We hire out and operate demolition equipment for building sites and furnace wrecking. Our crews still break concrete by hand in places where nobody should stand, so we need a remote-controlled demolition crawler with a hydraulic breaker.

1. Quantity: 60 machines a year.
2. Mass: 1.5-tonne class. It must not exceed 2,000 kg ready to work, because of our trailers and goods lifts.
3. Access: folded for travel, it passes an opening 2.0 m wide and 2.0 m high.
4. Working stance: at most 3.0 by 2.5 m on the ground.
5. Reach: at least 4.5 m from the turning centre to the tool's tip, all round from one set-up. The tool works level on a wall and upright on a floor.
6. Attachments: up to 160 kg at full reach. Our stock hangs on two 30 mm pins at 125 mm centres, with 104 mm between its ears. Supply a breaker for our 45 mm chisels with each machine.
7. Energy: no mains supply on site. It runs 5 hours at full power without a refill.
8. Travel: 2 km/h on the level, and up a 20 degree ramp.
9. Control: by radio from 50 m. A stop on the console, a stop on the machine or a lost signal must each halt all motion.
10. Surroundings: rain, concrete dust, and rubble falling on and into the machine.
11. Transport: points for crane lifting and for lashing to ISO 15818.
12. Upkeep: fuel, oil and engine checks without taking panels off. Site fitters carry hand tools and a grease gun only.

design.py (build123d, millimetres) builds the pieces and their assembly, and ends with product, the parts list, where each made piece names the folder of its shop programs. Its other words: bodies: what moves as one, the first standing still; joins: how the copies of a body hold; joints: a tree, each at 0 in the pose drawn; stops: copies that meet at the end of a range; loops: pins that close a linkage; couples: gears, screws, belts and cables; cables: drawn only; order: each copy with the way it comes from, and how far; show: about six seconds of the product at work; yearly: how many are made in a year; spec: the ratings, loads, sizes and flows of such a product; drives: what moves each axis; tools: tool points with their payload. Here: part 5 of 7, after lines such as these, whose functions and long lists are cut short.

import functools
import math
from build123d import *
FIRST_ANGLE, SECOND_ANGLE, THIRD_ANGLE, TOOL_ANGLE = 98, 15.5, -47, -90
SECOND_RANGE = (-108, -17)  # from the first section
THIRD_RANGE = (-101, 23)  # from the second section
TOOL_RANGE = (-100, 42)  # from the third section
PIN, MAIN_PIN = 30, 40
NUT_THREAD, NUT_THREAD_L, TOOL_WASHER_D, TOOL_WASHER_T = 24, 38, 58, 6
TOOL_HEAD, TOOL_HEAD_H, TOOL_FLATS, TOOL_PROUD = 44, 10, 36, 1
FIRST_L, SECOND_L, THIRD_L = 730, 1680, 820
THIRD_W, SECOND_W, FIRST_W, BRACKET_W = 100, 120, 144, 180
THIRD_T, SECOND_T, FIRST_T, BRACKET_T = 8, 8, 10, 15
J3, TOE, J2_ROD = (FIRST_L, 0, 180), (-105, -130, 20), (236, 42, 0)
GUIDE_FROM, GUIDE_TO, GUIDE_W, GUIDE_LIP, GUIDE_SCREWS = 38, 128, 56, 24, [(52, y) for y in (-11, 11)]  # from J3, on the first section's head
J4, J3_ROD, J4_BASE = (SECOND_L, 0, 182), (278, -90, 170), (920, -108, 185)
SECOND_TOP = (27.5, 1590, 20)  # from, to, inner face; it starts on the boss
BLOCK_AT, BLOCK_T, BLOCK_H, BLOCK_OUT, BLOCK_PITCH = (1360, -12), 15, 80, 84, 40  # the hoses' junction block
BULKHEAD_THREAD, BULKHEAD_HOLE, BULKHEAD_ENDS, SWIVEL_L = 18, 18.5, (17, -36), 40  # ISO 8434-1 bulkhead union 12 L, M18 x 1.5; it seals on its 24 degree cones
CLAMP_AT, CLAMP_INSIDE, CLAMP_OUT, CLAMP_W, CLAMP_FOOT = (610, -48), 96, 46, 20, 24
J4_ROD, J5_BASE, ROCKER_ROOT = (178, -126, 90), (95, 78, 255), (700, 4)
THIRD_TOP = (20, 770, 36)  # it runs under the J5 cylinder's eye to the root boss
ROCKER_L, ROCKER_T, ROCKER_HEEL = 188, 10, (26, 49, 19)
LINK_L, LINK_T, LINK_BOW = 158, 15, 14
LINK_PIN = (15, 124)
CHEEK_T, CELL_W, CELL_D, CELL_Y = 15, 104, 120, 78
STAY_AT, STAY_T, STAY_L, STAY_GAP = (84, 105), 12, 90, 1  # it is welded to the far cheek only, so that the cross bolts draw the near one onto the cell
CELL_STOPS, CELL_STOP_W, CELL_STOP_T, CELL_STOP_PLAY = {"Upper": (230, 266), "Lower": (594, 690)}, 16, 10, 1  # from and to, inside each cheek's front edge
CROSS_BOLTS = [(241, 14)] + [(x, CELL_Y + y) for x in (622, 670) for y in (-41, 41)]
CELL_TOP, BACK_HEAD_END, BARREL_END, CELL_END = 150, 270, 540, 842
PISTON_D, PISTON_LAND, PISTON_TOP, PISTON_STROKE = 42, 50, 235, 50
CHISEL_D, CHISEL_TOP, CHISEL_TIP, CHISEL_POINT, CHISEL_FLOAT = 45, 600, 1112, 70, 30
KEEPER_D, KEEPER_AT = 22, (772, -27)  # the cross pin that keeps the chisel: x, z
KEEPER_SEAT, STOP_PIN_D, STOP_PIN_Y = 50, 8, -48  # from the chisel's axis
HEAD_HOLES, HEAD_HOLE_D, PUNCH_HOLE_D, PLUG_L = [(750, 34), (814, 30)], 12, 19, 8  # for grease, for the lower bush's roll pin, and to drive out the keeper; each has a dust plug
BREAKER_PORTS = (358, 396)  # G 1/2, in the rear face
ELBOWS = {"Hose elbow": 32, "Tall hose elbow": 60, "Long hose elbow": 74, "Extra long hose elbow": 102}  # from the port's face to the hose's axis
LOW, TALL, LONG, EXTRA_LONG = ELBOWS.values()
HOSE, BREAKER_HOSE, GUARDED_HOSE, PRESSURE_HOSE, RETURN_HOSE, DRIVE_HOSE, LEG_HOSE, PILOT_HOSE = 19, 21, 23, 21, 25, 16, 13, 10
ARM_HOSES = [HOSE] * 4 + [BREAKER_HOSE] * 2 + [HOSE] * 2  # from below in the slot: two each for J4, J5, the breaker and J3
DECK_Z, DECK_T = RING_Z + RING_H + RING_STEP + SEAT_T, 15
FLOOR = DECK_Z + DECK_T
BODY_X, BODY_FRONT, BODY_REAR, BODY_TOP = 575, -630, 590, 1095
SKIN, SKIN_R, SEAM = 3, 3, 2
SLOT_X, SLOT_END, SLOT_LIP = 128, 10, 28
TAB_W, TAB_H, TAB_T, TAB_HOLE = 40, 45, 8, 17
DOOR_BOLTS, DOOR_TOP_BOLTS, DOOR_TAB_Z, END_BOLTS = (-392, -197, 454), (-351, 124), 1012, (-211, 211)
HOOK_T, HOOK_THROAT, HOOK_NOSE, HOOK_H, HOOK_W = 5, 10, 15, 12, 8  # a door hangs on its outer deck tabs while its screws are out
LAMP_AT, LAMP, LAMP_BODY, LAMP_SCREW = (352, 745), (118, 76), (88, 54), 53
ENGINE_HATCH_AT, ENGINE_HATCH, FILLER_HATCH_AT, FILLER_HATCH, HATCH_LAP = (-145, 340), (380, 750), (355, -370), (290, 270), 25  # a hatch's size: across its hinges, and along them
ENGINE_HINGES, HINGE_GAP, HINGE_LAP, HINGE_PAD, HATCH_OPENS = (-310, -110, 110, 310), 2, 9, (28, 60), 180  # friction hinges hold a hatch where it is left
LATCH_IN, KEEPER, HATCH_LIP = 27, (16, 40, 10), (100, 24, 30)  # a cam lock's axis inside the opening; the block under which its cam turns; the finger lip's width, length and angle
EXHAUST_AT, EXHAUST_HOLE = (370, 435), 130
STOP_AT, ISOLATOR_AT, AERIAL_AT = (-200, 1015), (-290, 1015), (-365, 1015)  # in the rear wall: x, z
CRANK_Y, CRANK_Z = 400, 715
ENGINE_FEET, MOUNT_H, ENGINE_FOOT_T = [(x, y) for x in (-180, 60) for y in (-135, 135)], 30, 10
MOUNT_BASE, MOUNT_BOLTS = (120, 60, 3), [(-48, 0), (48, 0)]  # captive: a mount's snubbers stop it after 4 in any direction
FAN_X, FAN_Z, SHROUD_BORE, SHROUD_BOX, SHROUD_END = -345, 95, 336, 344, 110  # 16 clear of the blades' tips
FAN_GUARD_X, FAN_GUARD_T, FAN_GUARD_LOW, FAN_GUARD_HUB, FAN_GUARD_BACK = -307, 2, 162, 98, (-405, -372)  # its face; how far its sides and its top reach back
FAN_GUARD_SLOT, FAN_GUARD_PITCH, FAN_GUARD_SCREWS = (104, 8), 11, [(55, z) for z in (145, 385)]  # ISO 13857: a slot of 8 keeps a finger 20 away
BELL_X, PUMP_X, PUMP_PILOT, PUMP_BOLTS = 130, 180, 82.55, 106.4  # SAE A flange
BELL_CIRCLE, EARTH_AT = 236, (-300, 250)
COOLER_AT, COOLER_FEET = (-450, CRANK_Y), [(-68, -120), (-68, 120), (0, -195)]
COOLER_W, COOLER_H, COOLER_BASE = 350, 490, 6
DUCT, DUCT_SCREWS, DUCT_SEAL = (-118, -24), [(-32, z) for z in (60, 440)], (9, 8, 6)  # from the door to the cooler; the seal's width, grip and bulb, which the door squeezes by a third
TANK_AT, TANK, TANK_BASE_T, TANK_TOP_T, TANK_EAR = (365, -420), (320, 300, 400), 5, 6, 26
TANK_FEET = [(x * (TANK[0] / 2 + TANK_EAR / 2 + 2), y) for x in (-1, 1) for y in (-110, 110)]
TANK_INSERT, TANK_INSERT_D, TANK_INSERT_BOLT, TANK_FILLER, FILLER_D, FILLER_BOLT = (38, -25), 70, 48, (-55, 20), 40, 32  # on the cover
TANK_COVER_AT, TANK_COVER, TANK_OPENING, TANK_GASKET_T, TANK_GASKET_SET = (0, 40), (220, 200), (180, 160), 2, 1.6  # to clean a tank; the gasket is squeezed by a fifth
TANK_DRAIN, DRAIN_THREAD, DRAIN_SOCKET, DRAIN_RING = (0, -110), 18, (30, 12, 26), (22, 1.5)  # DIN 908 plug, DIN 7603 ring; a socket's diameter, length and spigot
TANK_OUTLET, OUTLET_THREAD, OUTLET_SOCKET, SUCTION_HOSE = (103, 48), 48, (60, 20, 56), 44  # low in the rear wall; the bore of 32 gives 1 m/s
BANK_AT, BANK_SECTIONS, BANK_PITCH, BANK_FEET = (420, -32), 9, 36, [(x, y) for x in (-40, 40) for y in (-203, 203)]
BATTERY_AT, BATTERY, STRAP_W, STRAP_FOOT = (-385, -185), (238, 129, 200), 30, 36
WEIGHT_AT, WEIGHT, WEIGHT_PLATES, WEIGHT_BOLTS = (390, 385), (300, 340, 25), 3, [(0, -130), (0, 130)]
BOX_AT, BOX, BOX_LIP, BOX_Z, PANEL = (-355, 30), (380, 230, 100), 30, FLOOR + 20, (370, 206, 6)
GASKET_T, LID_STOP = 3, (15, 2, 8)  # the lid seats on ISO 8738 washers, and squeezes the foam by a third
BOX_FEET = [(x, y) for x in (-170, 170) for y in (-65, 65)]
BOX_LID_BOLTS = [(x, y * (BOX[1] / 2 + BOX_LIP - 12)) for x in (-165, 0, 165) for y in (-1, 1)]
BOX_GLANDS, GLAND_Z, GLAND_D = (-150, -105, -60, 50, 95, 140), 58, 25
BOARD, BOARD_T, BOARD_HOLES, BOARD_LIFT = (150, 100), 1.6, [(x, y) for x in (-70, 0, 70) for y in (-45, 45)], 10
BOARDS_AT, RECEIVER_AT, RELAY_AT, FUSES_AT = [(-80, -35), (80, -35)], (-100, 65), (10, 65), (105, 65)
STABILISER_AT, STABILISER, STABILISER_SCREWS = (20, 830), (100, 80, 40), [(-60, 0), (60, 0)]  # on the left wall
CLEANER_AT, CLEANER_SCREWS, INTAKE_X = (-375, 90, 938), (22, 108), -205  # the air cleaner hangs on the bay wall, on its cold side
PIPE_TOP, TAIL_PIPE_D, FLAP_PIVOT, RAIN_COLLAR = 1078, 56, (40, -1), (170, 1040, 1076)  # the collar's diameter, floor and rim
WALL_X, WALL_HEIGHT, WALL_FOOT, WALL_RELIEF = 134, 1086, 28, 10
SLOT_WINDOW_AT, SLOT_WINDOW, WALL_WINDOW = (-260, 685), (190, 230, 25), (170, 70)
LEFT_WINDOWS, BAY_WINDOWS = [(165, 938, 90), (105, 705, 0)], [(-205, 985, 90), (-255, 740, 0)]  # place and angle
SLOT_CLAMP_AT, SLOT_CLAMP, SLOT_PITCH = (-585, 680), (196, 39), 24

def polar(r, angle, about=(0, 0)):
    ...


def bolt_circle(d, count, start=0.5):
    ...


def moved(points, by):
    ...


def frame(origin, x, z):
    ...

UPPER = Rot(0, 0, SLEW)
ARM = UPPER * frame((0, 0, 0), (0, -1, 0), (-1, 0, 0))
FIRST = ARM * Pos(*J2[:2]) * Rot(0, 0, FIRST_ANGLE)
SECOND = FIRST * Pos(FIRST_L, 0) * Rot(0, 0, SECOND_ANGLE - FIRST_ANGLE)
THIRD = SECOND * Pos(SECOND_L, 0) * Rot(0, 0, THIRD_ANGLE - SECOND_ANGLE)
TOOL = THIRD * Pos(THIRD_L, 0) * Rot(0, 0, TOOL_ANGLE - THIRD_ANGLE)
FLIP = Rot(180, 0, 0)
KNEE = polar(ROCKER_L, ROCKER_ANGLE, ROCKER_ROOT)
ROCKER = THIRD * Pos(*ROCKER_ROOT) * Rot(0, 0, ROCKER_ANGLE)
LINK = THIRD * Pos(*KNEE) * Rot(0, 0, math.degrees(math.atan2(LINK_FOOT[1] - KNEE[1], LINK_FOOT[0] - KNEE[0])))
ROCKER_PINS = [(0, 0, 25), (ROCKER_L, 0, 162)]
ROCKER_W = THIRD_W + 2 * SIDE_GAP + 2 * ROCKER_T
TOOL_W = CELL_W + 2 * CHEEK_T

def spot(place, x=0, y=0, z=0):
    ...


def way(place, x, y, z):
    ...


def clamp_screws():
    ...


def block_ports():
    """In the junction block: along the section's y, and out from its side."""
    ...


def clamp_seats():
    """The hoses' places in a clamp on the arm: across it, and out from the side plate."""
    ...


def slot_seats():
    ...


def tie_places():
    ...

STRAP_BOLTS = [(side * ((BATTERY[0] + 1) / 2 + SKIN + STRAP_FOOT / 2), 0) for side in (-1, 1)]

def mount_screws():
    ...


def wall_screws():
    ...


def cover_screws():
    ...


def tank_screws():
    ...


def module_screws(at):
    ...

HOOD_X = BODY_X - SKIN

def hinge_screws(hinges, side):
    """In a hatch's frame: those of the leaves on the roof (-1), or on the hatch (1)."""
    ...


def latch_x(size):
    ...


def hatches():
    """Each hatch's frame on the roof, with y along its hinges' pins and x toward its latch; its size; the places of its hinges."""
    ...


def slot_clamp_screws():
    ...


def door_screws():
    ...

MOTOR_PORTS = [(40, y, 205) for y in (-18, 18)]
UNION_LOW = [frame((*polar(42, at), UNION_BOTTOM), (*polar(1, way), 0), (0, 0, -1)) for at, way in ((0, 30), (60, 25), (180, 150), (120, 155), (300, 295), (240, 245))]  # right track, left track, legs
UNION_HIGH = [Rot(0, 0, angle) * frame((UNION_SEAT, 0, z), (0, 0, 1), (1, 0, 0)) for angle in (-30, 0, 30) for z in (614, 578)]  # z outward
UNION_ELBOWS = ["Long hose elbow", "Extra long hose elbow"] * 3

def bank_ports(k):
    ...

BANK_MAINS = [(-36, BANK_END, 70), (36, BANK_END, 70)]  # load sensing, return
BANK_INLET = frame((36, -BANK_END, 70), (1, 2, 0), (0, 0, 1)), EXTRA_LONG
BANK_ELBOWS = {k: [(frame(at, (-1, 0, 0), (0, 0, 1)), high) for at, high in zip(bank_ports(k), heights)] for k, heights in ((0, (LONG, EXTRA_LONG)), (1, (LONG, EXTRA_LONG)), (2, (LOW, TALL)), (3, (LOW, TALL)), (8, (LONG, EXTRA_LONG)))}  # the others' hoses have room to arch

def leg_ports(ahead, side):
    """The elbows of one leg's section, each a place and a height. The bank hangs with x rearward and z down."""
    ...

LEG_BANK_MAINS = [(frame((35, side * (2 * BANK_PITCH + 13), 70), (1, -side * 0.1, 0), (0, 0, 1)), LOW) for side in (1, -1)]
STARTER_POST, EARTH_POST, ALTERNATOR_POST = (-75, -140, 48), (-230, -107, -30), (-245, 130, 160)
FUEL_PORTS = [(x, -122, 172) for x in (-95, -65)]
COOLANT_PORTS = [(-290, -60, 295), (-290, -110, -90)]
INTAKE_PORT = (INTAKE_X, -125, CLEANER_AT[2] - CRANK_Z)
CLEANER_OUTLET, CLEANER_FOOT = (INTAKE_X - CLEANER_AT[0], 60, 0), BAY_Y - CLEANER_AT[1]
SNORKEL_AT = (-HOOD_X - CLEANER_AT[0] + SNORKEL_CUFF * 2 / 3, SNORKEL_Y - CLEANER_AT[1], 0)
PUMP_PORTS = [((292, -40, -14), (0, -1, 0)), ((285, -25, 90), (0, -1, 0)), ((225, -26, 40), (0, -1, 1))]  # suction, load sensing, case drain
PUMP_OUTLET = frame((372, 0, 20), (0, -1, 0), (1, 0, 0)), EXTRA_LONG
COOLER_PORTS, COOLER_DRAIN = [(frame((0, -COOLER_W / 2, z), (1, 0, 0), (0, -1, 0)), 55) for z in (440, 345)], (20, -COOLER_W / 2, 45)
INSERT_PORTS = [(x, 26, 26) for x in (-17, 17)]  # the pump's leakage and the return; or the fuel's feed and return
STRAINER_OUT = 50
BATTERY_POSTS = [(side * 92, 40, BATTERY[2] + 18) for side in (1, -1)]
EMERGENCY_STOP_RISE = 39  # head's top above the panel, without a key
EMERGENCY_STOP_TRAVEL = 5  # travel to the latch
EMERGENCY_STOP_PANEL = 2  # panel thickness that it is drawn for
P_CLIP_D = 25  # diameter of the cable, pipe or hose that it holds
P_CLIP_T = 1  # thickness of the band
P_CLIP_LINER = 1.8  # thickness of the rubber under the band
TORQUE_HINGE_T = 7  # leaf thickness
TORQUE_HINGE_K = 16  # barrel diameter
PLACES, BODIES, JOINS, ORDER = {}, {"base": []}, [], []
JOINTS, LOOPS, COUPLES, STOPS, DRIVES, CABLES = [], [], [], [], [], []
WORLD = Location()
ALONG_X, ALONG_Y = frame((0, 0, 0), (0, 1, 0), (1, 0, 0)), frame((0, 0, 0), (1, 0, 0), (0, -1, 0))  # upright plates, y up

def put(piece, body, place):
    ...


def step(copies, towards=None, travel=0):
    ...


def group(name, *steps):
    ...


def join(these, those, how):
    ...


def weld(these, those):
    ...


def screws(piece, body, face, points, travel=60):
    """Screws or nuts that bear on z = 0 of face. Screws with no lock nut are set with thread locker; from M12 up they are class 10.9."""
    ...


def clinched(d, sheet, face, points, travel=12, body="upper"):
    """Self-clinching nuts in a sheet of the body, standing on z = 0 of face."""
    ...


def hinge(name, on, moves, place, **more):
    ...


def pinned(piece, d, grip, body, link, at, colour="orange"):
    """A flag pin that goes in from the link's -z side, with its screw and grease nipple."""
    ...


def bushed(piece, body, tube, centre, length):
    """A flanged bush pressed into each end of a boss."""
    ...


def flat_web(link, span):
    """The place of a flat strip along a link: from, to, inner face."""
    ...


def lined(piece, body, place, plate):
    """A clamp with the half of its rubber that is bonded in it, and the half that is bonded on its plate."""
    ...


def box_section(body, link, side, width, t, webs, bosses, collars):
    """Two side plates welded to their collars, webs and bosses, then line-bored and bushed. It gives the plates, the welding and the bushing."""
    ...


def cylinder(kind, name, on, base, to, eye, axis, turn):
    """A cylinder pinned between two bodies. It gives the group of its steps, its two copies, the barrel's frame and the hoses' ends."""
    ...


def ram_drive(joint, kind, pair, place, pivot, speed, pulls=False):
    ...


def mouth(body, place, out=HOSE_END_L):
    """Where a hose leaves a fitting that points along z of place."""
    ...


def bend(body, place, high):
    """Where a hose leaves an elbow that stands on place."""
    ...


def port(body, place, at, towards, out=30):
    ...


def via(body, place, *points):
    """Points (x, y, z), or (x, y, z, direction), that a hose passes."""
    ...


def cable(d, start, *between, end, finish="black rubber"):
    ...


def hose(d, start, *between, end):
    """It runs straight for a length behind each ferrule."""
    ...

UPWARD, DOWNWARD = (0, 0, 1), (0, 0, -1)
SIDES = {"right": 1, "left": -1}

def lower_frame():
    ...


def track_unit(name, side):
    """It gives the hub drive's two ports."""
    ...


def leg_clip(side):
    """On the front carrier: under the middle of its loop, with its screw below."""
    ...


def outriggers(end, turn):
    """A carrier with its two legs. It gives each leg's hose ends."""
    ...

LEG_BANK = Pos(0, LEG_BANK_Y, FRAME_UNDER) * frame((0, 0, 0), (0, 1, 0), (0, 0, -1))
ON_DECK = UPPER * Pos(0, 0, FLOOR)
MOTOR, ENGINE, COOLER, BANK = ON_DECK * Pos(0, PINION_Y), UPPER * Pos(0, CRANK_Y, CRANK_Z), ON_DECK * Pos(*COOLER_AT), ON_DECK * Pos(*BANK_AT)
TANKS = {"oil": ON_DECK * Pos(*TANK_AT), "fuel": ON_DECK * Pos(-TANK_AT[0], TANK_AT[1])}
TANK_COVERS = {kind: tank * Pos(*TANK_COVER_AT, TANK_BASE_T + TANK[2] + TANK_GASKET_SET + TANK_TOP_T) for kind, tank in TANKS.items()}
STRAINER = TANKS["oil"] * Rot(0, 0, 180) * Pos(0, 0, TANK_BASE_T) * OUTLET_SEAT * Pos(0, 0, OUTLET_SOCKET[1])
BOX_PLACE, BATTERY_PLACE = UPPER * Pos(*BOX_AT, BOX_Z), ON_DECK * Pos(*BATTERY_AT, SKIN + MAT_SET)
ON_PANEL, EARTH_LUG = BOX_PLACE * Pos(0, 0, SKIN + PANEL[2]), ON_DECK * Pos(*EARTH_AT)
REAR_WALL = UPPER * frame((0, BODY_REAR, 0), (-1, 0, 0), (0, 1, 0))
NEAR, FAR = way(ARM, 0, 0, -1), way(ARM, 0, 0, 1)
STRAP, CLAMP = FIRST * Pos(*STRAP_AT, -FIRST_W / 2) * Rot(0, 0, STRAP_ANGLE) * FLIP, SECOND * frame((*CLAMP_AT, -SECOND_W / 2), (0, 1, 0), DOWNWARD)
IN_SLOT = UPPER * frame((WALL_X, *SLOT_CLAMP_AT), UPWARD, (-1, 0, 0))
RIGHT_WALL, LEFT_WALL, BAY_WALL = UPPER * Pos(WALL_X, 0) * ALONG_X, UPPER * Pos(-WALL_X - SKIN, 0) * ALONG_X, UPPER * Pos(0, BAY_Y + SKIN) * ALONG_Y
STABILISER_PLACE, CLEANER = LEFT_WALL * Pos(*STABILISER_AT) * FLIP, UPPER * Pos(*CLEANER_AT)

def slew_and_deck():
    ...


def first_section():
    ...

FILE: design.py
def power_pack():
    for k in range(WEIGHT_PLATES):
        ORDER.append(step(put("Counterweight", "upper", ON_DECK * Pos(*WEIGHT_AT, k * WEIGHT[2])), UPWARD, 100))
    ORDER.append(screws("Cap screw M12x90", "upper", ON_DECK * Pos(*WEIGHT_AT, WEIGHT_PLATES * WEIGHT[2]), WEIGHT_BOLTS, 110))
    feet, flywheel_end = moved(ENGINE_FEET, (0, CRANK_Y)), way(ENGINE, 1, 0, 0)
    ORDER.append(step([put("Engine mount", "upper", ON_DECK * Pos(*p)) for p in feet], UPWARD, 50))
    ORDER.append(screws("Cap screw M10x16", "upper", ON_DECK * Pos(0, 0, MOUNT_BASE[2]), mount_screws()))
    ORDER.extend([step(put("Earth lug", "upper", EARTH_LUG), UPWARD, 30), screws("Cap screw M10x16", "upper", EARTH_LUG * Pos(0, 0, 2), [(0, 0)])])
    engine = [put(piece, "upper", ENGINE) for piece in ("Diesel engine", "Silencer", "Belt guard", "Pump coupling")]
    pipe = UPPER * Pos(*EXHAUST_AT, PIPE_TOP)
    cap = [put("Rain cap clamp", "upper", pipe), put("Rain cap flap", "rain flap", pipe)]
    join(cap[0], engine[1], "clamp")
    hinge("rain flap", "upper", "rain flap", pipe * frame((FLAP_PIVOT[0], 0, FLAP_PIVOT[1]), (1, 0, 0), (0, 1, 0)), range=[0, 80], holds_by="load")
    STOPS.append({"joint": "rain flap", "at": 0, "between": [cap[1], engine[1]]})
    unit = group(
        "power pack",
        step(engine),
        step(cap, UPWARD, 40),
        step(put("Feed fuse", "upper", ENGINE * frame(STARTER_POST, (0, 1, 0), (-1, 0, 0))), way(ENGINE, -1, 0, 0), 20),
        step(put("Bell housing", "upper", ENGINE), flywheel_end, 330),
        screws("Cap screw M10x25", "upper", ENGINE * Pos(BELL_X + 10, 0) * ALONG_X, bolt_circle(BELL_CIRCLE, 4)),
        step(put("Piston pump", "upper", ENGINE), flywheel_end, 330),
        screws("Cap screw M10x25", "upper", ENGINE * Pos(PUMP_X + 12, 0) * ALONG_X, [(-PUMP_BOLTS / 2, 0), (PUMP_BOLTS / 2, 0)]),
    )
    ORDER.append(step(unit, UPWARD, 300))
    for x, y in feet:
        ORDER.append({"put": [put("Lock nut M10", "upper", ON_DECK * Pos(x, y, MOUNT_H + ENGINE_FOOT_T))], "path": [[0, 0, 25], [70 * v for v in way(UPPER, 0, y - CRANK_Y, 0)], [0, 0, 550]]})
    ORDER.extend([{"put": [put("Cooler", "upper", COOLER)], "path": [[26 * v for v in way(UPPER, -1, 0, 0)], [0, 0, 550]]}, screws("Cap screw M10x20", "upper", COOLER * Pos(0, 0, COOLER_BASE), COOLER_FEET)])
    cheeks = [put("Duct side", "upper", COOLER * Pos(0, y) * ALONG_Y) for y in (-COOLER_W / 2, COOLER_W / 2 + SKIN)]
    weld(roof := put("Duct top", "upper", COOLER * Pos(sum(DUCT) / 2, 0, COOLER_H)), cheeks)
    join(seal := put("Duct seal", "upper", COOLER), roof, "clamp")
    ORDER.append(step(group("cooler duct", step(roof), step(cheeks, DOWNWARD, 20), step(seal, way(UPPER, -1, 0, 0), 20)), UPWARD, 520))
    for side in (-1, 1):
        ORDER.append(screws("Cap screw M6x12", "upper", COOLER * frame((0, side * (COOLER_W / 2 + SKIN), 0), (-side, 0, 0), (0, side, 0)), [(-side * x, z) for x, z in DUCT_SCREWS], 20))
    ORDER.append(step(put("Fan guard", "upper", ENGINE * Pos(0, 0, FAN_Z)), UPWARD, 450))
    for side in (-1, 1):
        ORDER.append(screws("Cap screw M6x12", "upper", COOLER * frame((0, side * (SHROUD_BOX / 2 + FAN_GUARD_T), 0), (-side, 0, 0), (0, side, 0)), [(-side * x, z) for x, z in FAN_GUARD_SCREWS], 20))
    for kind, tank in TANKS.items():
        top = tank * Pos(0, 0, TANK_BASE_T + TANK[2])
        base, lid = put("Tank base", "upper", tank), put("Tank top", "upper", top * Pos(0, 0, -TANK_TOP_T))
        walls = [put(piece, "upper", tank * Rot(0, 0, turn) * Pos(0, 0, TANK_BASE_T)) for piece, turn in (("Tank wall", 0), ("Outlet wall" if kind == "oil" else "Tank wall", 180))]
        weld((base, lid), walls)
        weld(*walls)
        drain, cover = tank * Pos(*TANK_DRAIN) * FLIP, TANK_COVERS[kind]
        weld(socket := put("Drain socket", "upper", drain), base)
        steps = [step(base), step(socket, DOWNWARD, 20), *(step(wall, UPWARD, 420) for wall in walls), step(lid, UPWARD, 30)]
        if kind == "oil":
            weld(socket := put("Outlet socket", "upper", STRAINER * Pos(0, 0, -OUTLET_SOCKET[1])), walls[1])
            steps += [step(socket, way(STRAINER, 0, 0, 1), 20), screws("Suction strainer", "upper", STRAINER, [(0, 0)], 170)]
        steps += [screws("Drain ring", "upper", drain * Pos(0, 0, DRAIN_SOCKET[1]), [(0, 0)], 20), screws("Drain plug", "upper", drain * Pos(0, 0, DRAIN_SOCKET[1] + DRAIN_RING[1]), [(0, 0)], 20)]
        steps += [step(put("Tank gasket", "upper", top * Pos(*TANK_COVER_AT)), UPWARD, 20), step(put("Tank cover", "upper", cover * Pos(0, 0, -TANK_TOP_T)), UPWARD, 20), screws("Cap screw M6x16", "upper", cover, cover_screws())]
        fittings = [put("Return filter" if kind == "oil" else "Fuel pick-up", "upper", cover * Pos(*TANK_INSERT)), put("Filler breather", "upper", cover * Pos(*TANK_FILLER))]
        unit = group(kind + " tank", *steps, step(fittings, UPWARD, 400), screws("Cap screw M6x12", "upper", cover * Pos(0, 0, 6), tank_screws()))
        ORDER.extend([step(unit, UPWARD, 300), screws("Cap screw M10x20", "upper", tank * Pos(0, 0, TANK_BASE_T), TANK_FEET)])
    ORDER.extend([step(put("Valve bank", "upper", BANK), UPWARD, 550), screws("Cap screw M10x25", "upper", BANK * Pos(0, 0, 12), BANK_FEET)])
    in_tray = ON_DECK * Pos(*BATTERY_AT, SKIN)
    ORDER.extend([step(put("Battery tray", "upper", ON_DECK * Pos(*BATTERY_AT)), UPWARD, 550), step(put("Battery mat", "upper", in_tray), UPWARD, 550)])
    ORDER.extend([step(put("Battery", "upper", BATTERY_PLACE), UPWARD, 550), step(put("Battery strap", "upper", in_tray), UPWARD, 550), screws("Cap screw M10x20", "upper", in_tray * Pos(0, 0, SKIN), STRAP_BOLTS)])
    ORDER.append(step(put("Main fuse", "upper", BATTERY_PLACE * Pos(*BATTERY_POSTS[0])), UPWARD, 30))


def control_box():
    inside, rim = ON_PANEL, BOX_PLACE * Pos(0, 0, BOX[2])
    tray = put("Box tray", "upper", BOX_PLACE)
    ends = [put("Box end", "upper", BOX_PLACE * Rot(0, 0, turn) * Pos(BOX[0] / 2, 0) * ALONG_X) for turn in (0, 180)]
    weld(tray, ends)
    steps = [step(tray), step(ends[0], way(UPPER, 1, 0, 0), 20), step(ends[1], way(UPPER, -1, 0, 0), 20), clinched(6, tray, rim * Pos(0, 0, -SKIN) * FLIP, BOX_LID_BOLTS, BOX[2] + 20)]
    wall = [BOX_PLACE * frame((x, BOX[1] / 2, GLAND_Z), (1, 0, 0), (0, 1, 0)) for x in BOX_GLANDS]
    steps += [step([put("Cable gland", "upper", at) for at in wall], way(UPPER, 0, 1, 0), 50), step([put("Gland nut", "upper", at * Pos(0, 0, -SKIN) * FLIP) for at in wall], way(UPPER, 0, -1, 0), 20)]
    box = group("control box", *steps)
    posts = [p for at in BOARDS_AT for p in moved(BOARD_HOLES, at)]
    steps = [step(put("Box panel", "upper", BOX_PLACE * Pos(0, 0, SKIN))), screws("Board spacer", "upper", inside, posts, 120), step([put("Valve driver board", "upper", inside * Pos(*at, BOARD_LIFT)) for at in BOARDS_AT], UPWARD, 120)]
    steps.append(screws("Cap screw M3x6", "upper", inside * Pos(0, 0, BOARD_LIFT + BOARD_T), posts, 120))
    modules = {"Radio receiver": RECEIVER_AT, "Stop relay": RELAY_AT, "Fuse block": FUSES_AT}
    steps += [step([put(piece, "upper", inside * Pos(*at)) for piece, at in modules.items()], UPWARD, 120), screws("Cap screw M4x8", "upper", inside * Pos(0, 0, 4), [p for at in modules.values() for p in module_screws(at)], 120)]
    ORDER.append(step([put("Box mount", "upper", ON_DECK * Pos(*p)) for p in moved(BOX_FEET, BOX_AT)], UPWARD, 50))
    panel, lid = group("control panel", *steps), rim * Pos(0, 0, LID_STOP[1])
    sideways = [[0, 0, 150], [450 * v for v in way(UPPER, -1, 0, 0)]]  # under the cooler's elbows
    ORDER.extend([{"put": [box], "path": sideways}, step(panel, UPWARD, 550), screws("Lock nut M6", "upper", inside, BOX_FEET, 120)])
    ORDER.extend([step(put("Box gasket", "upper", rim), UPWARD, 450), screws("Lid stop", "upper", rim, BOX_LID_BOLTS)])
    ORDER.extend([{"put": [put("Box lid", "upper", lid)], "path": sideways}, screws("Cap screw M6x12", "upper", lid * Pos(0, 0, SKIN), BOX_LID_BOLTS)])


def walls():
    """One weldment, lowered onto the deck with the air cleaner, the stabiliser and the hoses' clamp on it."""
    right, left, bay = (put(piece, "upper", place) for piece, place in (("Right slot wall", RIGHT_WALL), ("Left slot wall", LEFT_WALL), ("Bay wall", BAY_WALL)))
    weld(back := put("Back slot wall", "upper", UPPER), (right, left))
    weld(left, bay)
    outward = way(UPPER, -1, 0, 0)
    steps = [step(back), step(right, way(UPPER, 1, 0, 0), 30), step(left, outward, 30), step(bay, way(UPPER, 0, 1, 0), 30)]
    for piece, wall, place, windows in (("Slot window guard", right, RIGHT_WALL, [(*SLOT_WINDOW_AT, 0)]), ("Wall guard", left, LEFT_WALL, LEFT_WINDOWS), ("Wall guard", bay, BAY_WALL, BAY_WINDOWS)):
        join(guards := [put(piece, "upper", place * Pos(x, y, SKIN) * Rot(0, 0, angle)) for x, y, angle in windows], wall, "snap")
        steps.append(step(guards, way(place, 0, 0, 1), 20))
    steps += [clinched(6, left, LEFT_WALL * Pos(*STABILISER_AT, SKIN), STABILISER_SCREWS), step(put("Voltage stabiliser", "upper", STABILISER_PLACE), outward, 30), screws("Cap screw M6x12", "upper", STABILISER_PLACE * Pos(0, 0, 4), STABILISER_SCREWS)]
    cleaner = [put("Air cleaner", "upper", CLEANER), put("Snorkel cuff", "upper", CLEANER * frame(SNORKEL_AT, (0, 1, 0), (-1, 0, 0)))]
    steps += [step(cleaner, way(UPPER, 0, -1, 0), 30), screws("Cap screw M6x16", "upper", BAY_WALL * Pos(CLEANER_AT[0], CLEANER_AT[2]) * FLIP, [(x, 0) for x in CLEANER_SCREWS], 30)]
    steps += [*lined("Slot clamp", "upper", IN_SLOT, right), screws("Cap screw M6x12", "upper", IN_SLOT * Pos(0, 0, -SKIN) * FLIP, slot_clamp_screws(), 30)]
    ORDER.append(step(group("walls", *steps), UPWARD, 1000))
    ORDER.append(screws("Black bolt M8x16", "upper", ON_DECK * Pos(0, 0, SKIN), wall_screws()[:-2], 560))
    over_box = [[0, 0, 160], [80 * v for v in way(UPPER, 0, -1, 0)], [450 * v for v in outward]]
    ORDER.append({"put": [put("Black bolt M8x16", "upper", ON_DECK * Pos(*p, SKIN)) for p in wall_screws()[-2:]], "path": over_box})


def hinged_hatch(name, hood, place, size, hinges):
    """It gives the steps that fit a hatch to the hood, with its hinges and its lock."""
    roof = UPPER * Pos(0, 0, BODY_TOP) * place
    top, under, latch = roof * Pos(0, 0, SKIN), roof * Pos(0, 0, -SKIN) * FLIP, name + " latch"
    lock, heads = top * Pos(latch_x(size), 0), top * Pos(0, 0, TORQUE_HINGE_T + 0.32)
    weld(keeper := put("Latch keeper", "upper", under * Pos(latch_x(size) + LATCH_IN + KEEPER[0] / 2, 0)), hood)
    plate = put("Engine hatch" if size == ENGINE_HATCH else "Filler hatch", name, roof)
    barrel = [put("Latch barrel", name, lock), put("Latch plug", latch, lock)]
    lid = group(name, step(plate), clinched(6, plate, roof * FLIP, hinge_screws(hinges, 1), body=name), step(barrel, UPWARD, 30), screws("Latch nut", name, roof * FLIP, [(latch_x(size), 0)], 30))
    steps = [step(keeper, DOWNWARD, 20), clinched(6, hood, under, hinge_screws(hinges, -1)), step(lid, UPWARD, 30), step(put("Latch cam", latch, lock), DOWNWARD, 20)]
    leaves = [[put("Hinge fixed leaf", "upper", top * Pos(0, y)), put("Hinge moving leaf", name, top * Pos(0, y))] for y in hinges]
    steps += [step([put("Hinge pad", "upper", roof * Pos(0, y)) for y in hinges], UPWARD, 20), *(step(pair, UPWARD, 20) for pair in leaves)]
    hinge(latch, name, latch, lock, range=[0, 90], holds_by=barrel)
    hinge(name, "upper", name, top * frame((0, 0, TORQUE_HINGE_K / 2), (1, 0, 0), (0, -1, 0)), range=[0, HATCH_OPENS], after={latch: 90}, holds_by=leaves[0])
    STOPS.append({"joint": name, "at": 0, "between": [plate, hood]})
    return steps + [screws("Hatch screw", body, heads, hinge_screws(hinges, side), 30) for body, side in (("upper", -1), (name, 1))]


def covers():
    hood = put("Hood", "upper", UPPER)
    steps, ahead, behind = [step(hood)], way(UPPER, 0, -1, 0), way(UPPER, 0, 1, 0)
    cheeks = [put("Slot cheek", "upper", UPPER * Pos(x, 0) * ALONG_X) for x in (SLOT_X, -SLOT_X - SKIN)]
    back = put("Slot back", "upper", UPPER * Pos(0, SLOT_END + SKIN, BODY_TOP - (SKIN + SLOT_LIP) / 2) * ALONG_Y)
    weld(hood, cheeks + [back])
    steps += [step(cheeks, way(UPPER, 0, 1, -1), 100), step(back, DOWNWARD, 60)]
    for name, side in SIDES.items():
        rail = put(name.title() + " side frame", "upper", UPPER)
        tabs = [put("Door tab", "upper", UPPER * Pos(side * HOOD_X, y, DOOR_TAB_Z) * Rot(0, 0, -90 * side) * ALONG_Y) for y in DOOR_TOP_BOLTS]
        weld(rail, [hood] + tabs)
        steps.append(step(group(name + " side frame", step(rail), step(tabs, way(UPPER, -side, 0, 0), 50)), way(UPPER, side, 0, 0), 80))
    front = UPPER * Pos(0, BODY_FRONT) * ALONG_Y
    join(guard := put("Slot guard", "upper", UPPER * Pos(SLOT_X - SKIN, 0) * ALONG_X), cheeks[0], "glue")
    steps.append(step(guard, way(UPPER, -1, 0, 0), 20))
    for name, hatch_sizes in hatches().items():
        steps += hinged_hatch(name, hood, *hatch_sizes)
    for side in SIDES.values():
        lamp = front * Pos(side * LAMP_AT[0], LAMP_AT[1])
        steps.append(clinched(4, hood, lamp * Pos(0, 0, -SKIN) * FLIP, [(-LAMP_SCREW, 0), (LAMP_SCREW, 0)]))
        steps += [step([put("Work lamp housing", "upper", lamp), put("Work lamp lens", "upper", lamp)], ahead, 60), screws("Lamp screw", "upper", lamp * Pos(0, 0, 5), [(-LAMP_SCREW, 0), (LAMP_SCREW, 0)], 20)]
    stop, isolator, aerial = (REAR_WALL * Pos(-x, z) for x, z in (STOP_AT, ISOLATOR_AT, AERIAL_AT))
    steps += [step(button := [put("Stop button body", "upper", stop), put("Stop button head", "stop button", stop)], behind, 40), step(put("Stop button nut", "upper", stop * Pos(0, 0, EMERGENCY_STOP_PANEL - SKIN)), ahead, 30), step(put("Stop button contacts", "upper", stop), ahead, 30)]
    steps += [step(put("Battery isolator", "upper", isolator), ahead, 70), step(put("Isolator nut", "upper", isolator), behind, 60)]
    steps += [step(put("Aerial", "upper", aerial), behind, 40), step(put("Aerial nut", "upper", aerial * Pos(0, 0, -SKIN) * FLIP), ahead, 30)]
    JOINTS.append({"name": "stop button", "type": "slide", "on": "upper", "moves": "stop button", "at": spot(stop, 0, 0, EMERGENCY_STOP_RISE), "axis": ahead, "range": [0, EMERGENCY_STOP_TRAVEL], "holds_by": button})
    ORDER.append(step(group("hood", *steps), UPWARD, 1000))
    for wall in (front, REAR_WALL):
        ORDER.append(screws("Cover screw", "upper", wall, [(x, FLOOR + TAB_HOLE) for x in END_BOLTS], 30))
    for piece, side in (("Side door", 1), ("Vented door", -1)):
        door = put(piece, "upper", UPPER * Pos(side * (BODY_X - SKIN / 2) - SKIN / 2, 0) * ALONG_X)
        hooks = [put("Door hook", "upper", UPPER * frame((side * HOOD_X, y, FLOOR + TAB_H), (-side, 0, 0), (0, side, 0))) for y in DOOR_BOLTS[::2]]
        weld(door, hooks)
        tilt = {"at": spot(UPPER, side * HOOD_X, 0, DECK_Z), "axis": way(UPPER, 0, side, 0), "angle": 1.2}  # its top is swung out of the frame, and it is lifted off
        ORDER.append({"put": [group(piece.lower(), step(door), step(hooks, way(UPPER, -side, 0, 0), 20))], "turn": tilt, "path": [[0, 0, HOOK_NOSE + 3], [60 * v for v in way(UPPER, side, 0, 0)]]})
        outside = UPPER * frame((side * BODY_X, 0, 0), (0, side, 0), (side, 0, 0))
        ORDER.extend(screws("Door screw" if z > DOOR_TAB_Z else "Cover screw", "upper", outside, [(side * y, z)], 30) for y, z in door_screws())


def outer_arm():
    """It gives the hoses' ends at the three cylinders and at the junction block."""
    near, far, welding, bushing = box_section("second", SECOND, "Second side", SECOND_W, SECOND_T, [("Second web", SECOND), ("Second top", flat_web(SECOND, SECOND_TOP))], [("Second boss", "Main bush", (0, 0))], [("Pin collar", J3_ROD), ("Pin collar", J4_BASE)])
    weld("Second web-1", "Second top-1")
    weld(("Second web-1", "Second top-1"), "Second boss-1")
    for plate, z, out in ((near, -FIRST_W / 2, NEAR), (far, SECOND_W / 2, FAR)):
        weld(plate, doubler := put("Fork doubler", "second", SECOND * Pos(SECOND_L, 0, z)))
        welding.append(step(doubler, out, 30))
    middle = SECOND * frame((*BLOCK_AT, -SECOND_W / 2), (0, 1, 0), (-1, 0, 0))
    weld(near, junction := put("Junction block", "second", middle * Pos(0, 0, -BLOCK_T / 2)))
    face = middle * Pos(0, 0, BLOCK_T / 2)
    fittings, ends = [screws("Bulkhead union", "second", face, block_ports()), step([put("Bulkhead nut", "second", face * Pos(*p, -BLOCK_T) * FLIP) for p in block_ports()], way(face, 0, 0, -1), 30)], {}
    for name, z, turn in zip(("in", "out"), BULKHEAD_ENDS, (WORLD, FLIP)):
        seats = [face * Pos(*p, z) * turn for p in block_ports()]
        fittings.append(step([put("Swivel hose end", "second", seat) for seat in seats], way(seats[0], 0, 0, 1), 30))
        ends[name] = [mouth("second", seat, SWIVEL_L) for seat in seats]
    clamping = [*lined("Hose clamp", "second", CLAMP, near), screws("Black bolt M8x12", "second", SECOND * Pos(0, 0, -SECOND_W / 2 - SKIN) * FLIP, [(x, -y) for x, y in clamp_screws()], 70)]
    ORDER.append(step(group("second section", *welding, step(junction, NEAR, 30), *bushing, *fittings, *clamping), UPWARD, 250))
    ORDER.extend(pinned("Main pin", MAIN_PIN, FIRST_W, "first", FIRST, J3))
    head = FIRST * Pos(FIRST_L, 0, -FIRST_W / 2) * FLIP
    join(pads := [put("Guide pad", "first", head * Pos(0, y) * ALONG_Y) for y in (0, CLAMP_W)], guide := put("Hose guide", "first", head), "glue")
    padded = group("hose guide", step(guide), *(step(pad, NEAR, 40) for pad in pads))
    ORDER.extend([step(padded, NEAR, 30), screws("Black bolt M8x12", "first", head * Pos(0, 0, SKIN), GUIDE_SCREWS, 30)])
    hinge("J3", "first", "second", SECOND, range=[a - SECOND_ANGLE + FIRST_ANGLE for a in SECOND_RANGE])
    unit, pair, barrel, ends["J3"] = cylinder("J3", "J3", "first", spot(FIRST, *TOE[:2]), "second", spot(SECOND, *J3_ROD[:2]), NEAR, 0)
    ORDER.append({"put": [unit], "path": [[0, 0, -70], [250 * v for v in way(ARM, 1, 0, 0)]]})
    ORDER.extend(pinned("Long pin", PIN, FIRST_W, "first", FIRST, TOE) + pinned("Middle pin", PIN, SECOND_W, "second", SECOND, J3_ROD))
    ram_drive("J3", "J3", pair, barrel, SECOND, 20)

    bosses = [("Third boss", "Main bush", (0, 0)), ("Short boss", "Bush", ROCKER_ROOT), ("Short boss", "Bush", (THIRD_L, 0))]
    _, _, welding, bushing = box_section("third", THIRD, "Third side", THIRD_W, THIRD_T, [("Third web", THIRD), ("Third top", flat_web(THIRD, THIRD_TOP))], bosses, [("Pin collar", J4_ROD)])
    weld("Third web-1", "Third boss-1")
    ORDER.append(step(group("third section", *welding, *bushing), way(SECOND, 1, 0, 0), 200))
    ORDER.extend(pinned("Main pin", MAIN_PIN, FIRST_W, "second", SECOND, J4))
    hinge("J4", "second", "third", THIRD, range=[a - THIRD_ANGLE + SECOND_ANGLE for a in THIRD_RANGE])
    unit, pair, barrel, ends["J4"] = cylinder("J4", "J4", "second", spot(SECOND, *J4_BASE[:2]), "third", spot(THIRD, *J4_ROD[:2]), NEAR, 0)
    ORDER.extend([step(unit, way(barrel, 0, 1, 0), 200), *pinned("Middle pin", PIN, SECOND_W, "second", SECOND, J4_BASE), *pinned("Short pin", PIN, THIRD_W, "third", THIRD, J4_ROD)])
    ram_drive("J4", "J4", pair, barrel, THIRD, 28)

    unit, pair, barrel, ends["J5"] = cylinder("J5", "J5", "third", spot(THIRD, *J5_BASE[:2]), "rocker", spot(THIRD, *KNEE), FAR, -90)
    ORDER.extend([step(unit, way(barrel, 0, 1, 0), 150), *pinned("Short pin", PIN, THIRD_W, "third", THIRD, J5_BASE)])
    plates = [put("Link plate", "link", LINK * Pos(0, 0, z)) for z in (-THIRD_W / 2, THIRD_W / 2 - LINK_T)]
    weld(tube := put("Short boss", "link", LINK * Pos(LINK_L, 0)), plates)
    steps = [step(tube), step(plates[0], NEAR, 30), step(plates[1], FAR, 30), *bushed("Bush", "link", tube, LINK * Pos(LINK_L, 0), THIRD_W)]
    for plate, turn in zip(plates, (FLIP, WORLD)):
        join(sleeve := put("Link bush", "link", LINK * turn * Pos(0, 0, THIRD_W / 2)), plate, "press")
        steps.append(step(sleeve, way(LINK * turn, 0, 0, 1), 30))
    ORDER.append(step(group("tool link", *steps), way(barrel, 1, 0.3, 0), 150))
    for z, out in ((-ROCKER_W / 2, NEAR), (ROCKER_W / 2 - ROCKER_T, FAR)):
        ORDER.append(step(put("Rocker", "rocker", ROCKER * Pos(0, 0, z)), out, 40))
    for at in ROCKER_PINS:
        ORDER.extend(pinned("Rocker pin", PIN, ROCKER_W, "rocker", ROCKER, at))
        join(clip := put("Circlip", "rocker", ROCKER * Pos(*at[:2], ROCKER_W / 2)), f"Rocker pin-{len(PLACES['Rocker pin'])}", "snap")
        ORDER.append(step(clip, FAR, 30))
    hinge("rocker", "third", "rocker", ROCKER)
    hinge("link", "rocker", "link", LINK)
    hinge("J5", "third", "breaker", TOOL, range=[a - TOOL_ANGLE + THIRD_ANGLE for a in TOOL_RANGE])
    LOOPS.append({"between": ["link", "breaker"], "at": spot(TOOL, *LINK_PIN), "axis": FAR})
    ram_drive("J5", "J5", pair, barrel, ROCKER, 50)
    ratio = abs((LINK.inverse() * TOOL).position.Y / (LINK.inverse() * ROCKER).position.Y)  # of the four-bar linkage
    DRIVES[-1].update({key: round(DRIVES[-1][key] * ratio, -2) for key in ("rated", "peak")})
    return ends

def breaker():
    """It gives the ends of its two hoses."""
    cell, below, rear = TOOL * Pos(0, CELL_Y), way(TOOL, 1, 0, 0), way(TOOL, 0, -1, 0)
    cheeks = [put("Breaker cheek", "breaker", TOOL * Pos(0, 0, z)) for z in (-TOOL_W / 2, CELL_W / 2)]
    weld(stay := put("Breaker stay", "breaker", TOOL * frame((STAY_AT[0] - STAY_T / 2, STAY_AT[1], STAY_GAP / 2), (0, 1, 0), (1, 0, 0))), cheeks[1])
    parts = [put(piece, "breaker", cell) for piece in ("Back head", "Breaker barrel", "Front head", "Thrust bush", "Tool bush")]
    parts += [put("Tie rod", "breaker", cell * Pos(0, *at)) for at in tie_places()]
    parts += [put(piece, "breaker", cell * frame((x, CELL_D / 2, z), (1, 0, 0), (0, 1, 0))) for piece, (x, z) in (("Keeper plug", KEEPER_AT), *(("Head plug", at) for at in HEAD_HOLES))]
    piston = put("Breaker piston", "piston", cell)
    along_pins = Rot(0, 0, math.degrees(math.atan2(LINK_PIN[1], LINK_PIN[0])))
    weld(bar := put("Pin bar", "breaker", TOOL * Pos(LINK_PIN[0] / 2, LINK_PIN[1] / 2, TOOL_W / 2) * along_pins), cheeks[1])
    stops = []
    for cheek, z in zip(cheeks, (-CELL_W / 2, CELL_W / 2 - CELL_STOP_T)):
        stops.append([put(name + " cell stop", "breaker", cell * Pos(sum(span) / 2, (CELL_D + CELL_STOP_W) / 2 + CELL_STOP_PLAY, z)) for name, span in CELL_STOPS.items()])
        weld(cheek, stops[-1])
    near_plate = group("near breaker plate", step(cheeks[0]), step(stops[0], FAR, 30))
    far_plate = group("far breaker plate", step(cheeks[1]), step([stay, *stops[1]], NEAR, 30), step(bar, FAR, 30))
    steps = [step(far_plate), step(parts + [piston], NEAR, 130), step(near_plate, NEAR, 30)]
    steps.append(screws("Cross bolt", "breaker", TOOL * Pos(0, 0, -TOOL_W / 2) * FLIP, [(x, -y) for x, y in CROSS_BOLTS], 180))
    steps.append(step([put("Cross nut", "breaker", TOOL * Pos(*at, TOOL_W / 2)) for at in CROSS_BOLTS], FAR, 40))
    seats = [cell * frame((x, -CELL_D / 2, 0), (0, 0, 1), (0, -1, 0)) for x in BREAKER_PORTS]
    steps.append(step([put("Breaker hose end", "breaker", seat) for seat in seats], rear, 70))
    chisel = put("Chisel", "chisel", cell * frame((CHISEL_TOP, 0, 0), (0, 0, 1), (1, 0, 0)))
    keeper = put("Keeper pin", "breaker", cell * frame((KEEPER_AT[0], KEEPER_SEAT, KEEPER_AT[1]), (1, 0, 0), (0, -1, 0)))
    join(stop := put("Stop pin", "breaker", cell * Pos(KEEPER_AT[0], STOP_PIN_Y, -CELL_W / 2) * FLIP), parts[2], "press")
    steps += [step(chisel, below, 300), step(keeper, rear, 130), step(stop, NEAR, 70)]
    ORDER.append(step(group("breaker", *steps), way(TOOL, 1, 0.4, 0), 130))
    for at in ((0, 0), LINK_PIN):
        head, near = TOOL * Pos(*at, TOOL_W / 2) * along_pins * FLIP, TOOL * Pos(*at, -TOOL_W / 2 - TOOL_PROUD) * FLIP
        ORDER.extend([step(put("Tool pin", "breaker", head), FAR, 200), step(put("Grease nipple", "breaker", head * Pos(0, 0, -TOOL_HEAD_H) * FLIP), FAR, 15)])
        ORDER.extend([step(put("Tool washer", "breaker", near), NEAR, 60), step(put("Tool nut", "breaker", near * Pos(0, 0, TOOL_WASHER_T)), NEAR, 60)])
    JOINTS.append({"name": "blow", "type": "slide", "on": "breaker", "moves": "piston", "at": spot(cell, BARREL_END - 80), "axis": way(TOOL, -1, 0, 0), "range": [0, PISTON_STROKE]})
    JOINTS.append({"name": "chisel", "type": "slide", "on": "breaker", "moves": "chisel", "at": spot(cell, KEEPER_AT[0]), "axis": below, "range": [-CHISEL_FLOAT, 0], "holds_by": "load"})
    STOPS.extend({"joint": "chisel", "at": at, "between": [chisel, seat]} for at, seat in ((-CHISEL_FLOAT, parts[3]), (0, keeper)))
    DRIVES.append({"joint": "blow", "by": [parts[1], piston], "rated": 5000, "peak": 6700, "speed": 8000})
    return [mouth("breaker", seat) for seat in seats]


lower_frame()
TRACK_ENDS = {name: track_unit(name, side) for name, side in SIDES.items()}
LEG_ENDS = {"front": outriggers("front", 0), "rear": outriggers("rear", 180)}
slew_and_deck()
J2_ENDS = first_section()
power_pack()
control_box()
walls()
covers()
ARM_ENDS = outer_arm()
BREAKER_ENDS = breaker()

# ================================================================ Hoses and wiring


def at_body(*points):
    return via("upper", UPPER, *points)


def at_base(*points):
    return via("base", WORLD, *points)


def beside_arm(body, *points):
    """Points (out to the near side, forward, up) as the arm stands, that move with that body."""
    return via(body, ARM, *[(u, z, -out) for out, u, z in points])


RIGHT, LEFT, REARWARD, FORWARD = (1, 0, 0), (-1, 0, 0), (0, 1, 0), (0, -1, 0)
# The six hoses between their clamps: out, forward, up, heading, pitch and stagger
BUNDLE = {"foot": (125, 787, 649, 19, 23, 0), "toe": (110, 915, 864, 99, 22, 3), "back": (103, 499, 1322, 88, 14, 10), "head": (110, 663, 1487, 3, 14, 10)}
SLOT_WAYS = [
    [(278, -72, 647), (118, -353, 591, FORWARD)],
    [(241, -93, 662), (113, -323, 620, FORWARD)],
    [(116, -346, 644, FORWARD)],
    [(111, -350, 667, FORWARD)],
    [(105, -362, 694, FORWARD)],
    [(100, -365, 719, FORWARD)],
    [(201, -215, 713), (112, -406, 742, FORWARD)],
    [(201, -218, 741), (109, -399, 762, FORWARD)],
]
J4_WAYS = [  # they sag, so that the barrel can swing away from the clamp
    [(736, -140, -96, (1, -1.1, 0.1)), (843, -208, -31, (1, -0.1, 0.5))],
    [(750, -126, -108, (1, -1, 0.1)), (841, -219, -53, (1, -0.6, 1))],
]
UNION_WAYS = [[(266, -6, 829)], [(298, -21, 814)], [(274, 38, 824)], [(299, 24, 824)], [(248, 60, 825)], [(289, 79, 825)]]
TRACK_WAYS = [[(256, 127, 323)], [(277, 123, 320)]]
LEG_WAYS = {
    "front": [[(234, -516, 374)], [(240, -537, 391)]],
    "rear": [[(52, -179, 322), (107, 99, 316), (157, 381, 356), (240, 511, 376)], [(46, -180, 308), (81, 100, 310), (141, 386, 344), (249, 539, 394)]],
}
LEG_LOOP_WAYS = [[(553, 652, 467)], [(531, 625, 504)]]


def work_port(section, k):
    if section in BANK_ELBOWS:
        place, high = BANK_ELBOWS[section][k]
        return bend("upper", BANK * place, high)
    return port("upper", BANK, bank_ports(section)[k], UPWARD)


def clamped(body, place, seat, towards=REARWARD):
    return via(body, place, (seat[0], 0, seat[1], towards))


def in_bundle(body, station, level):
    out, u, z, heading, pitch, stagger = BUNDLE[station]
    return via(body, ARM, (*polar((level - 2.5) * pitch, heading + 90, (u, z)), -out + (-1) ** level * stagger, (*polar(1, heading), 0)))


def arm_hoses():
    """Each of the six in the bundle is gripped in the slot, on the first section and on the second, and has a free loop at J2 and at J3."""
    to_j4 = [via("second", SECOND, *points) for points in J4_WAYS]
    to_j3 = [via("J3 barrel", UPPER, (218, -837, 695, FORWARD)), via("J3 barrel", UPPER, (220, -838, 732, FORWARD))]
    for level, (d, section) in enumerate(zip(ARM_HOSES, (3, 3, 2, 2, 1, 1, 0, 0))):
        k = level % 2
        route = at_body(*SLOT_WAYS[level]) + clamped("upper", IN_SLOT, slot_seats()[level], FORWARD)
        if section == 0:
            hose(d, work_port(section, k), route, at_body((WALL_X - SLOT_CLAMP[1] / 2, BODY_FRONT + 10, SLOT_CLAMP_AT[1] + slot_seats()[level][0], FORWARD)), to_j3[k], end=ARM_ENDS["J3"][k])
            continue
        route += in_bundle("upper", "foot", level)
        route += in_bundle("first", "toe", level) if level else beside_arm("first", (103, 1019, 687), (79, 1110, 890), (112, 950, 1049))  # the outermost takes the widest loop
        route += clamped("first", STRAP, clamp_seats()[level]) + in_bundle("first", "back", level) + in_bundle("second", "head", level) + clamped("second", CLAMP, clamp_seats()[level])
        if section == 3:
            hose(d, work_port(section, k), route, to_j4[k], end=ARM_ENDS["J4"][k])
        else:
            hose(d, work_port(section, k), route, end=ARM_ENDS["in"][2 * (section - 1) + k])
    hose(HOSE, ARM_ENDS["out"][2], beside_arm("second", (93, 2161, 1763)), beside_arm("third", (168, 2325, 1715), (201, 2505, 1783)), end=ARM_ENDS["J5"][0])
    hose(HOSE, ARM_ENDS["out"][3], beside_arm("second", (142, 2199, 1742)), beside_arm("third", (183, 2316, 1701), (222, 2486, 1741)), end=ARM_ENDS["J5"][1])
    hose(GUARDED_HOSE, ARM_ENDS["out"][0], beside_arm("second", (202, 2302, 1707)), beside_arm("third", (151, 2203, 1327), (61, 2062, 1021)), beside_arm("breaker", (34, 2285, 798), (-10, 2569, 859)), end=BREAKER_ENDS[0])
    hose(GUARDED_HOSE, ARM_ENDS["out"][1], beside_arm("second", (191, 2271, 1706)), beside_arm("third", (170, 2182, 1327), (85, 2064, 1009)), beside_arm("breaker", (66, 2291, 796), (15, 2579, 853)), end=BREAKER_ENDS[1])
    hose(HOSE, work_port(4, 0), at_body((270, -40, 840)), end=J2_ENDS[0])
    hose(HOSE, work_port(4, 1), at_body((297, -65, 857)), end=J2_ENDS[1])
    for k, (seat, piece) in enumerate(zip(UNION_HIGH, UNION_ELBOWS)):
        hose(DRIVE_HOSE, work_port(5 + k // 2, k % 2), at_body(*UNION_WAYS[k]), end=bend("upper", UPPER * seat, ELBOWS[piece]))
    for k, at in enumerate(MOTOR_PORTS):
        hose(DRIVE_HOSE, work_port(8, k), end=port("upper", MOTOR, at, RIGHT))


def undercarriage_hoses():
    """The legs' hoses run behind the carriers, clear of the lashing eyes."""
    low = [bend("base", seat, LOW) for seat in UNION_LOW]
    for name, side in SIDES.items():
        for k, end in enumerate(TRACK_ENDS[name][::-1]):
            hose(DRIVE_HOSE, low[(1 - k) + 2 * (side < 0)], at_base(*[(side * x, y, z) for x, y, z in TRACK_WAYS[k]]), end=end)
    for start, (place, high) in zip(low[4:], LEG_BANK_MAINS):
        hose(DRIVE_HOSE, start, end=bend("base", LEG_BANK * place, high))
    for end, ahead in (("front", -1), ("rear", 1)):
        for name, side in SIDES.items():
            clip, mouths = Rot(0, 0, 90 + 90 * ahead) * leg_clip(-ahead * side), sorted(LEG_ENDS[end][name], key=lambda e: abs(e[1][1]))
            for k, (place, high) in enumerate(leg_ports(ahead, side)):
                held = clamped("base", clip, ((0.5 - k) * LEG_HOSE, P_CLIP_T + P_CLIP_LINER + P_CLIP_D / 2), (0, ahead * side, 0))
                inside, loop = [(side * x, y, z) for x, y, z in LEG_WAYS[end][k]], [(side * x, ahead * y, z) for x, y, z in LEG_LOOP_WAYS[k]]
                hose(LEG_HOSE, bend("base", LEG_BANK * place, high), at_base(*inside), held, at_base(*loop), end=mouths[k])


def power_pack_hoses():
    head = {kind: [port("upper", cover * Pos(*TANK_INSERT), at, REARWARD, 40) for at in INSERT_PORTS] for kind, cover in TANK_COVERS.items()}
    suction, sensing, drain = (port("upper", ENGINE, at, tuple(Vector(towards).normalized())) for at, towards in PUMP_PORTS)
    mains, cooler = [port("upper", BANK, at, UPWARD) for at in BANK_MAINS], [bend("upper", COOLER * place, high) for place, high in COOLER_PORTS]
    fuel = [port("upper", ENGINE, at, UPWARD, 0) for at in FUEL_PORTS]
    cable(SUCTION_HOSE, mouth("upper", STRAINER, STRAINER_OUT), at_body((266, 40, 610)), end=suction)
    hose(PRESSURE_HOSE, bend("upper", ENGINE * PUMP_OUTLET[0], PUMP_OUTLET[1]), at_body((515, 40, 715)), end=bend("upper", BANK * BANK_INLET[0], BANK_INLET[1]))
    hose(PILOT_HOSE, sensing, at_body((345, 200, 775)), end=mains[0])
    hose(DRIVE_HOSE, drain, at_body((280, 110, 945)), end=head["oil"][0])
    hose(RETURN_HOSE, mains[1], at_body((427, 151, 802)), end=cooler[1])
    hose(RETURN_HOSE, cooler[0], at_body((97, 143, 992), (356, -27, 994)), end=head["oil"][1])
    cable(PILOT_HOSE, head["fuel"][0], at_body((-260, -130, 965), (-169, 60, 950), (-137, 160, 951), (-101, 235, 945)), end=fuel[0])
    cable(PILOT_HOSE, head["fuel"][1], at_body((-240, -130, 950), (-160, 62, 942), (-142, 146, 934), (-81, 230, 947)), end=fuel[1])
    cable(44, port("upper", CLEANER, CLEANER_OUTLET, REARWARD, 0), end=port("upper", ENGINE, INTAKE_PORT, FORWARD, 0))
    for x, y, z in COOLANT_PORTS:
        cable(34, port("upper", ENGINE, (x, y, z), LEFT, 0), end=port("upper", COOLER, (75, y, z + CRANK_Z - FLOOR), RIGHT, 0))
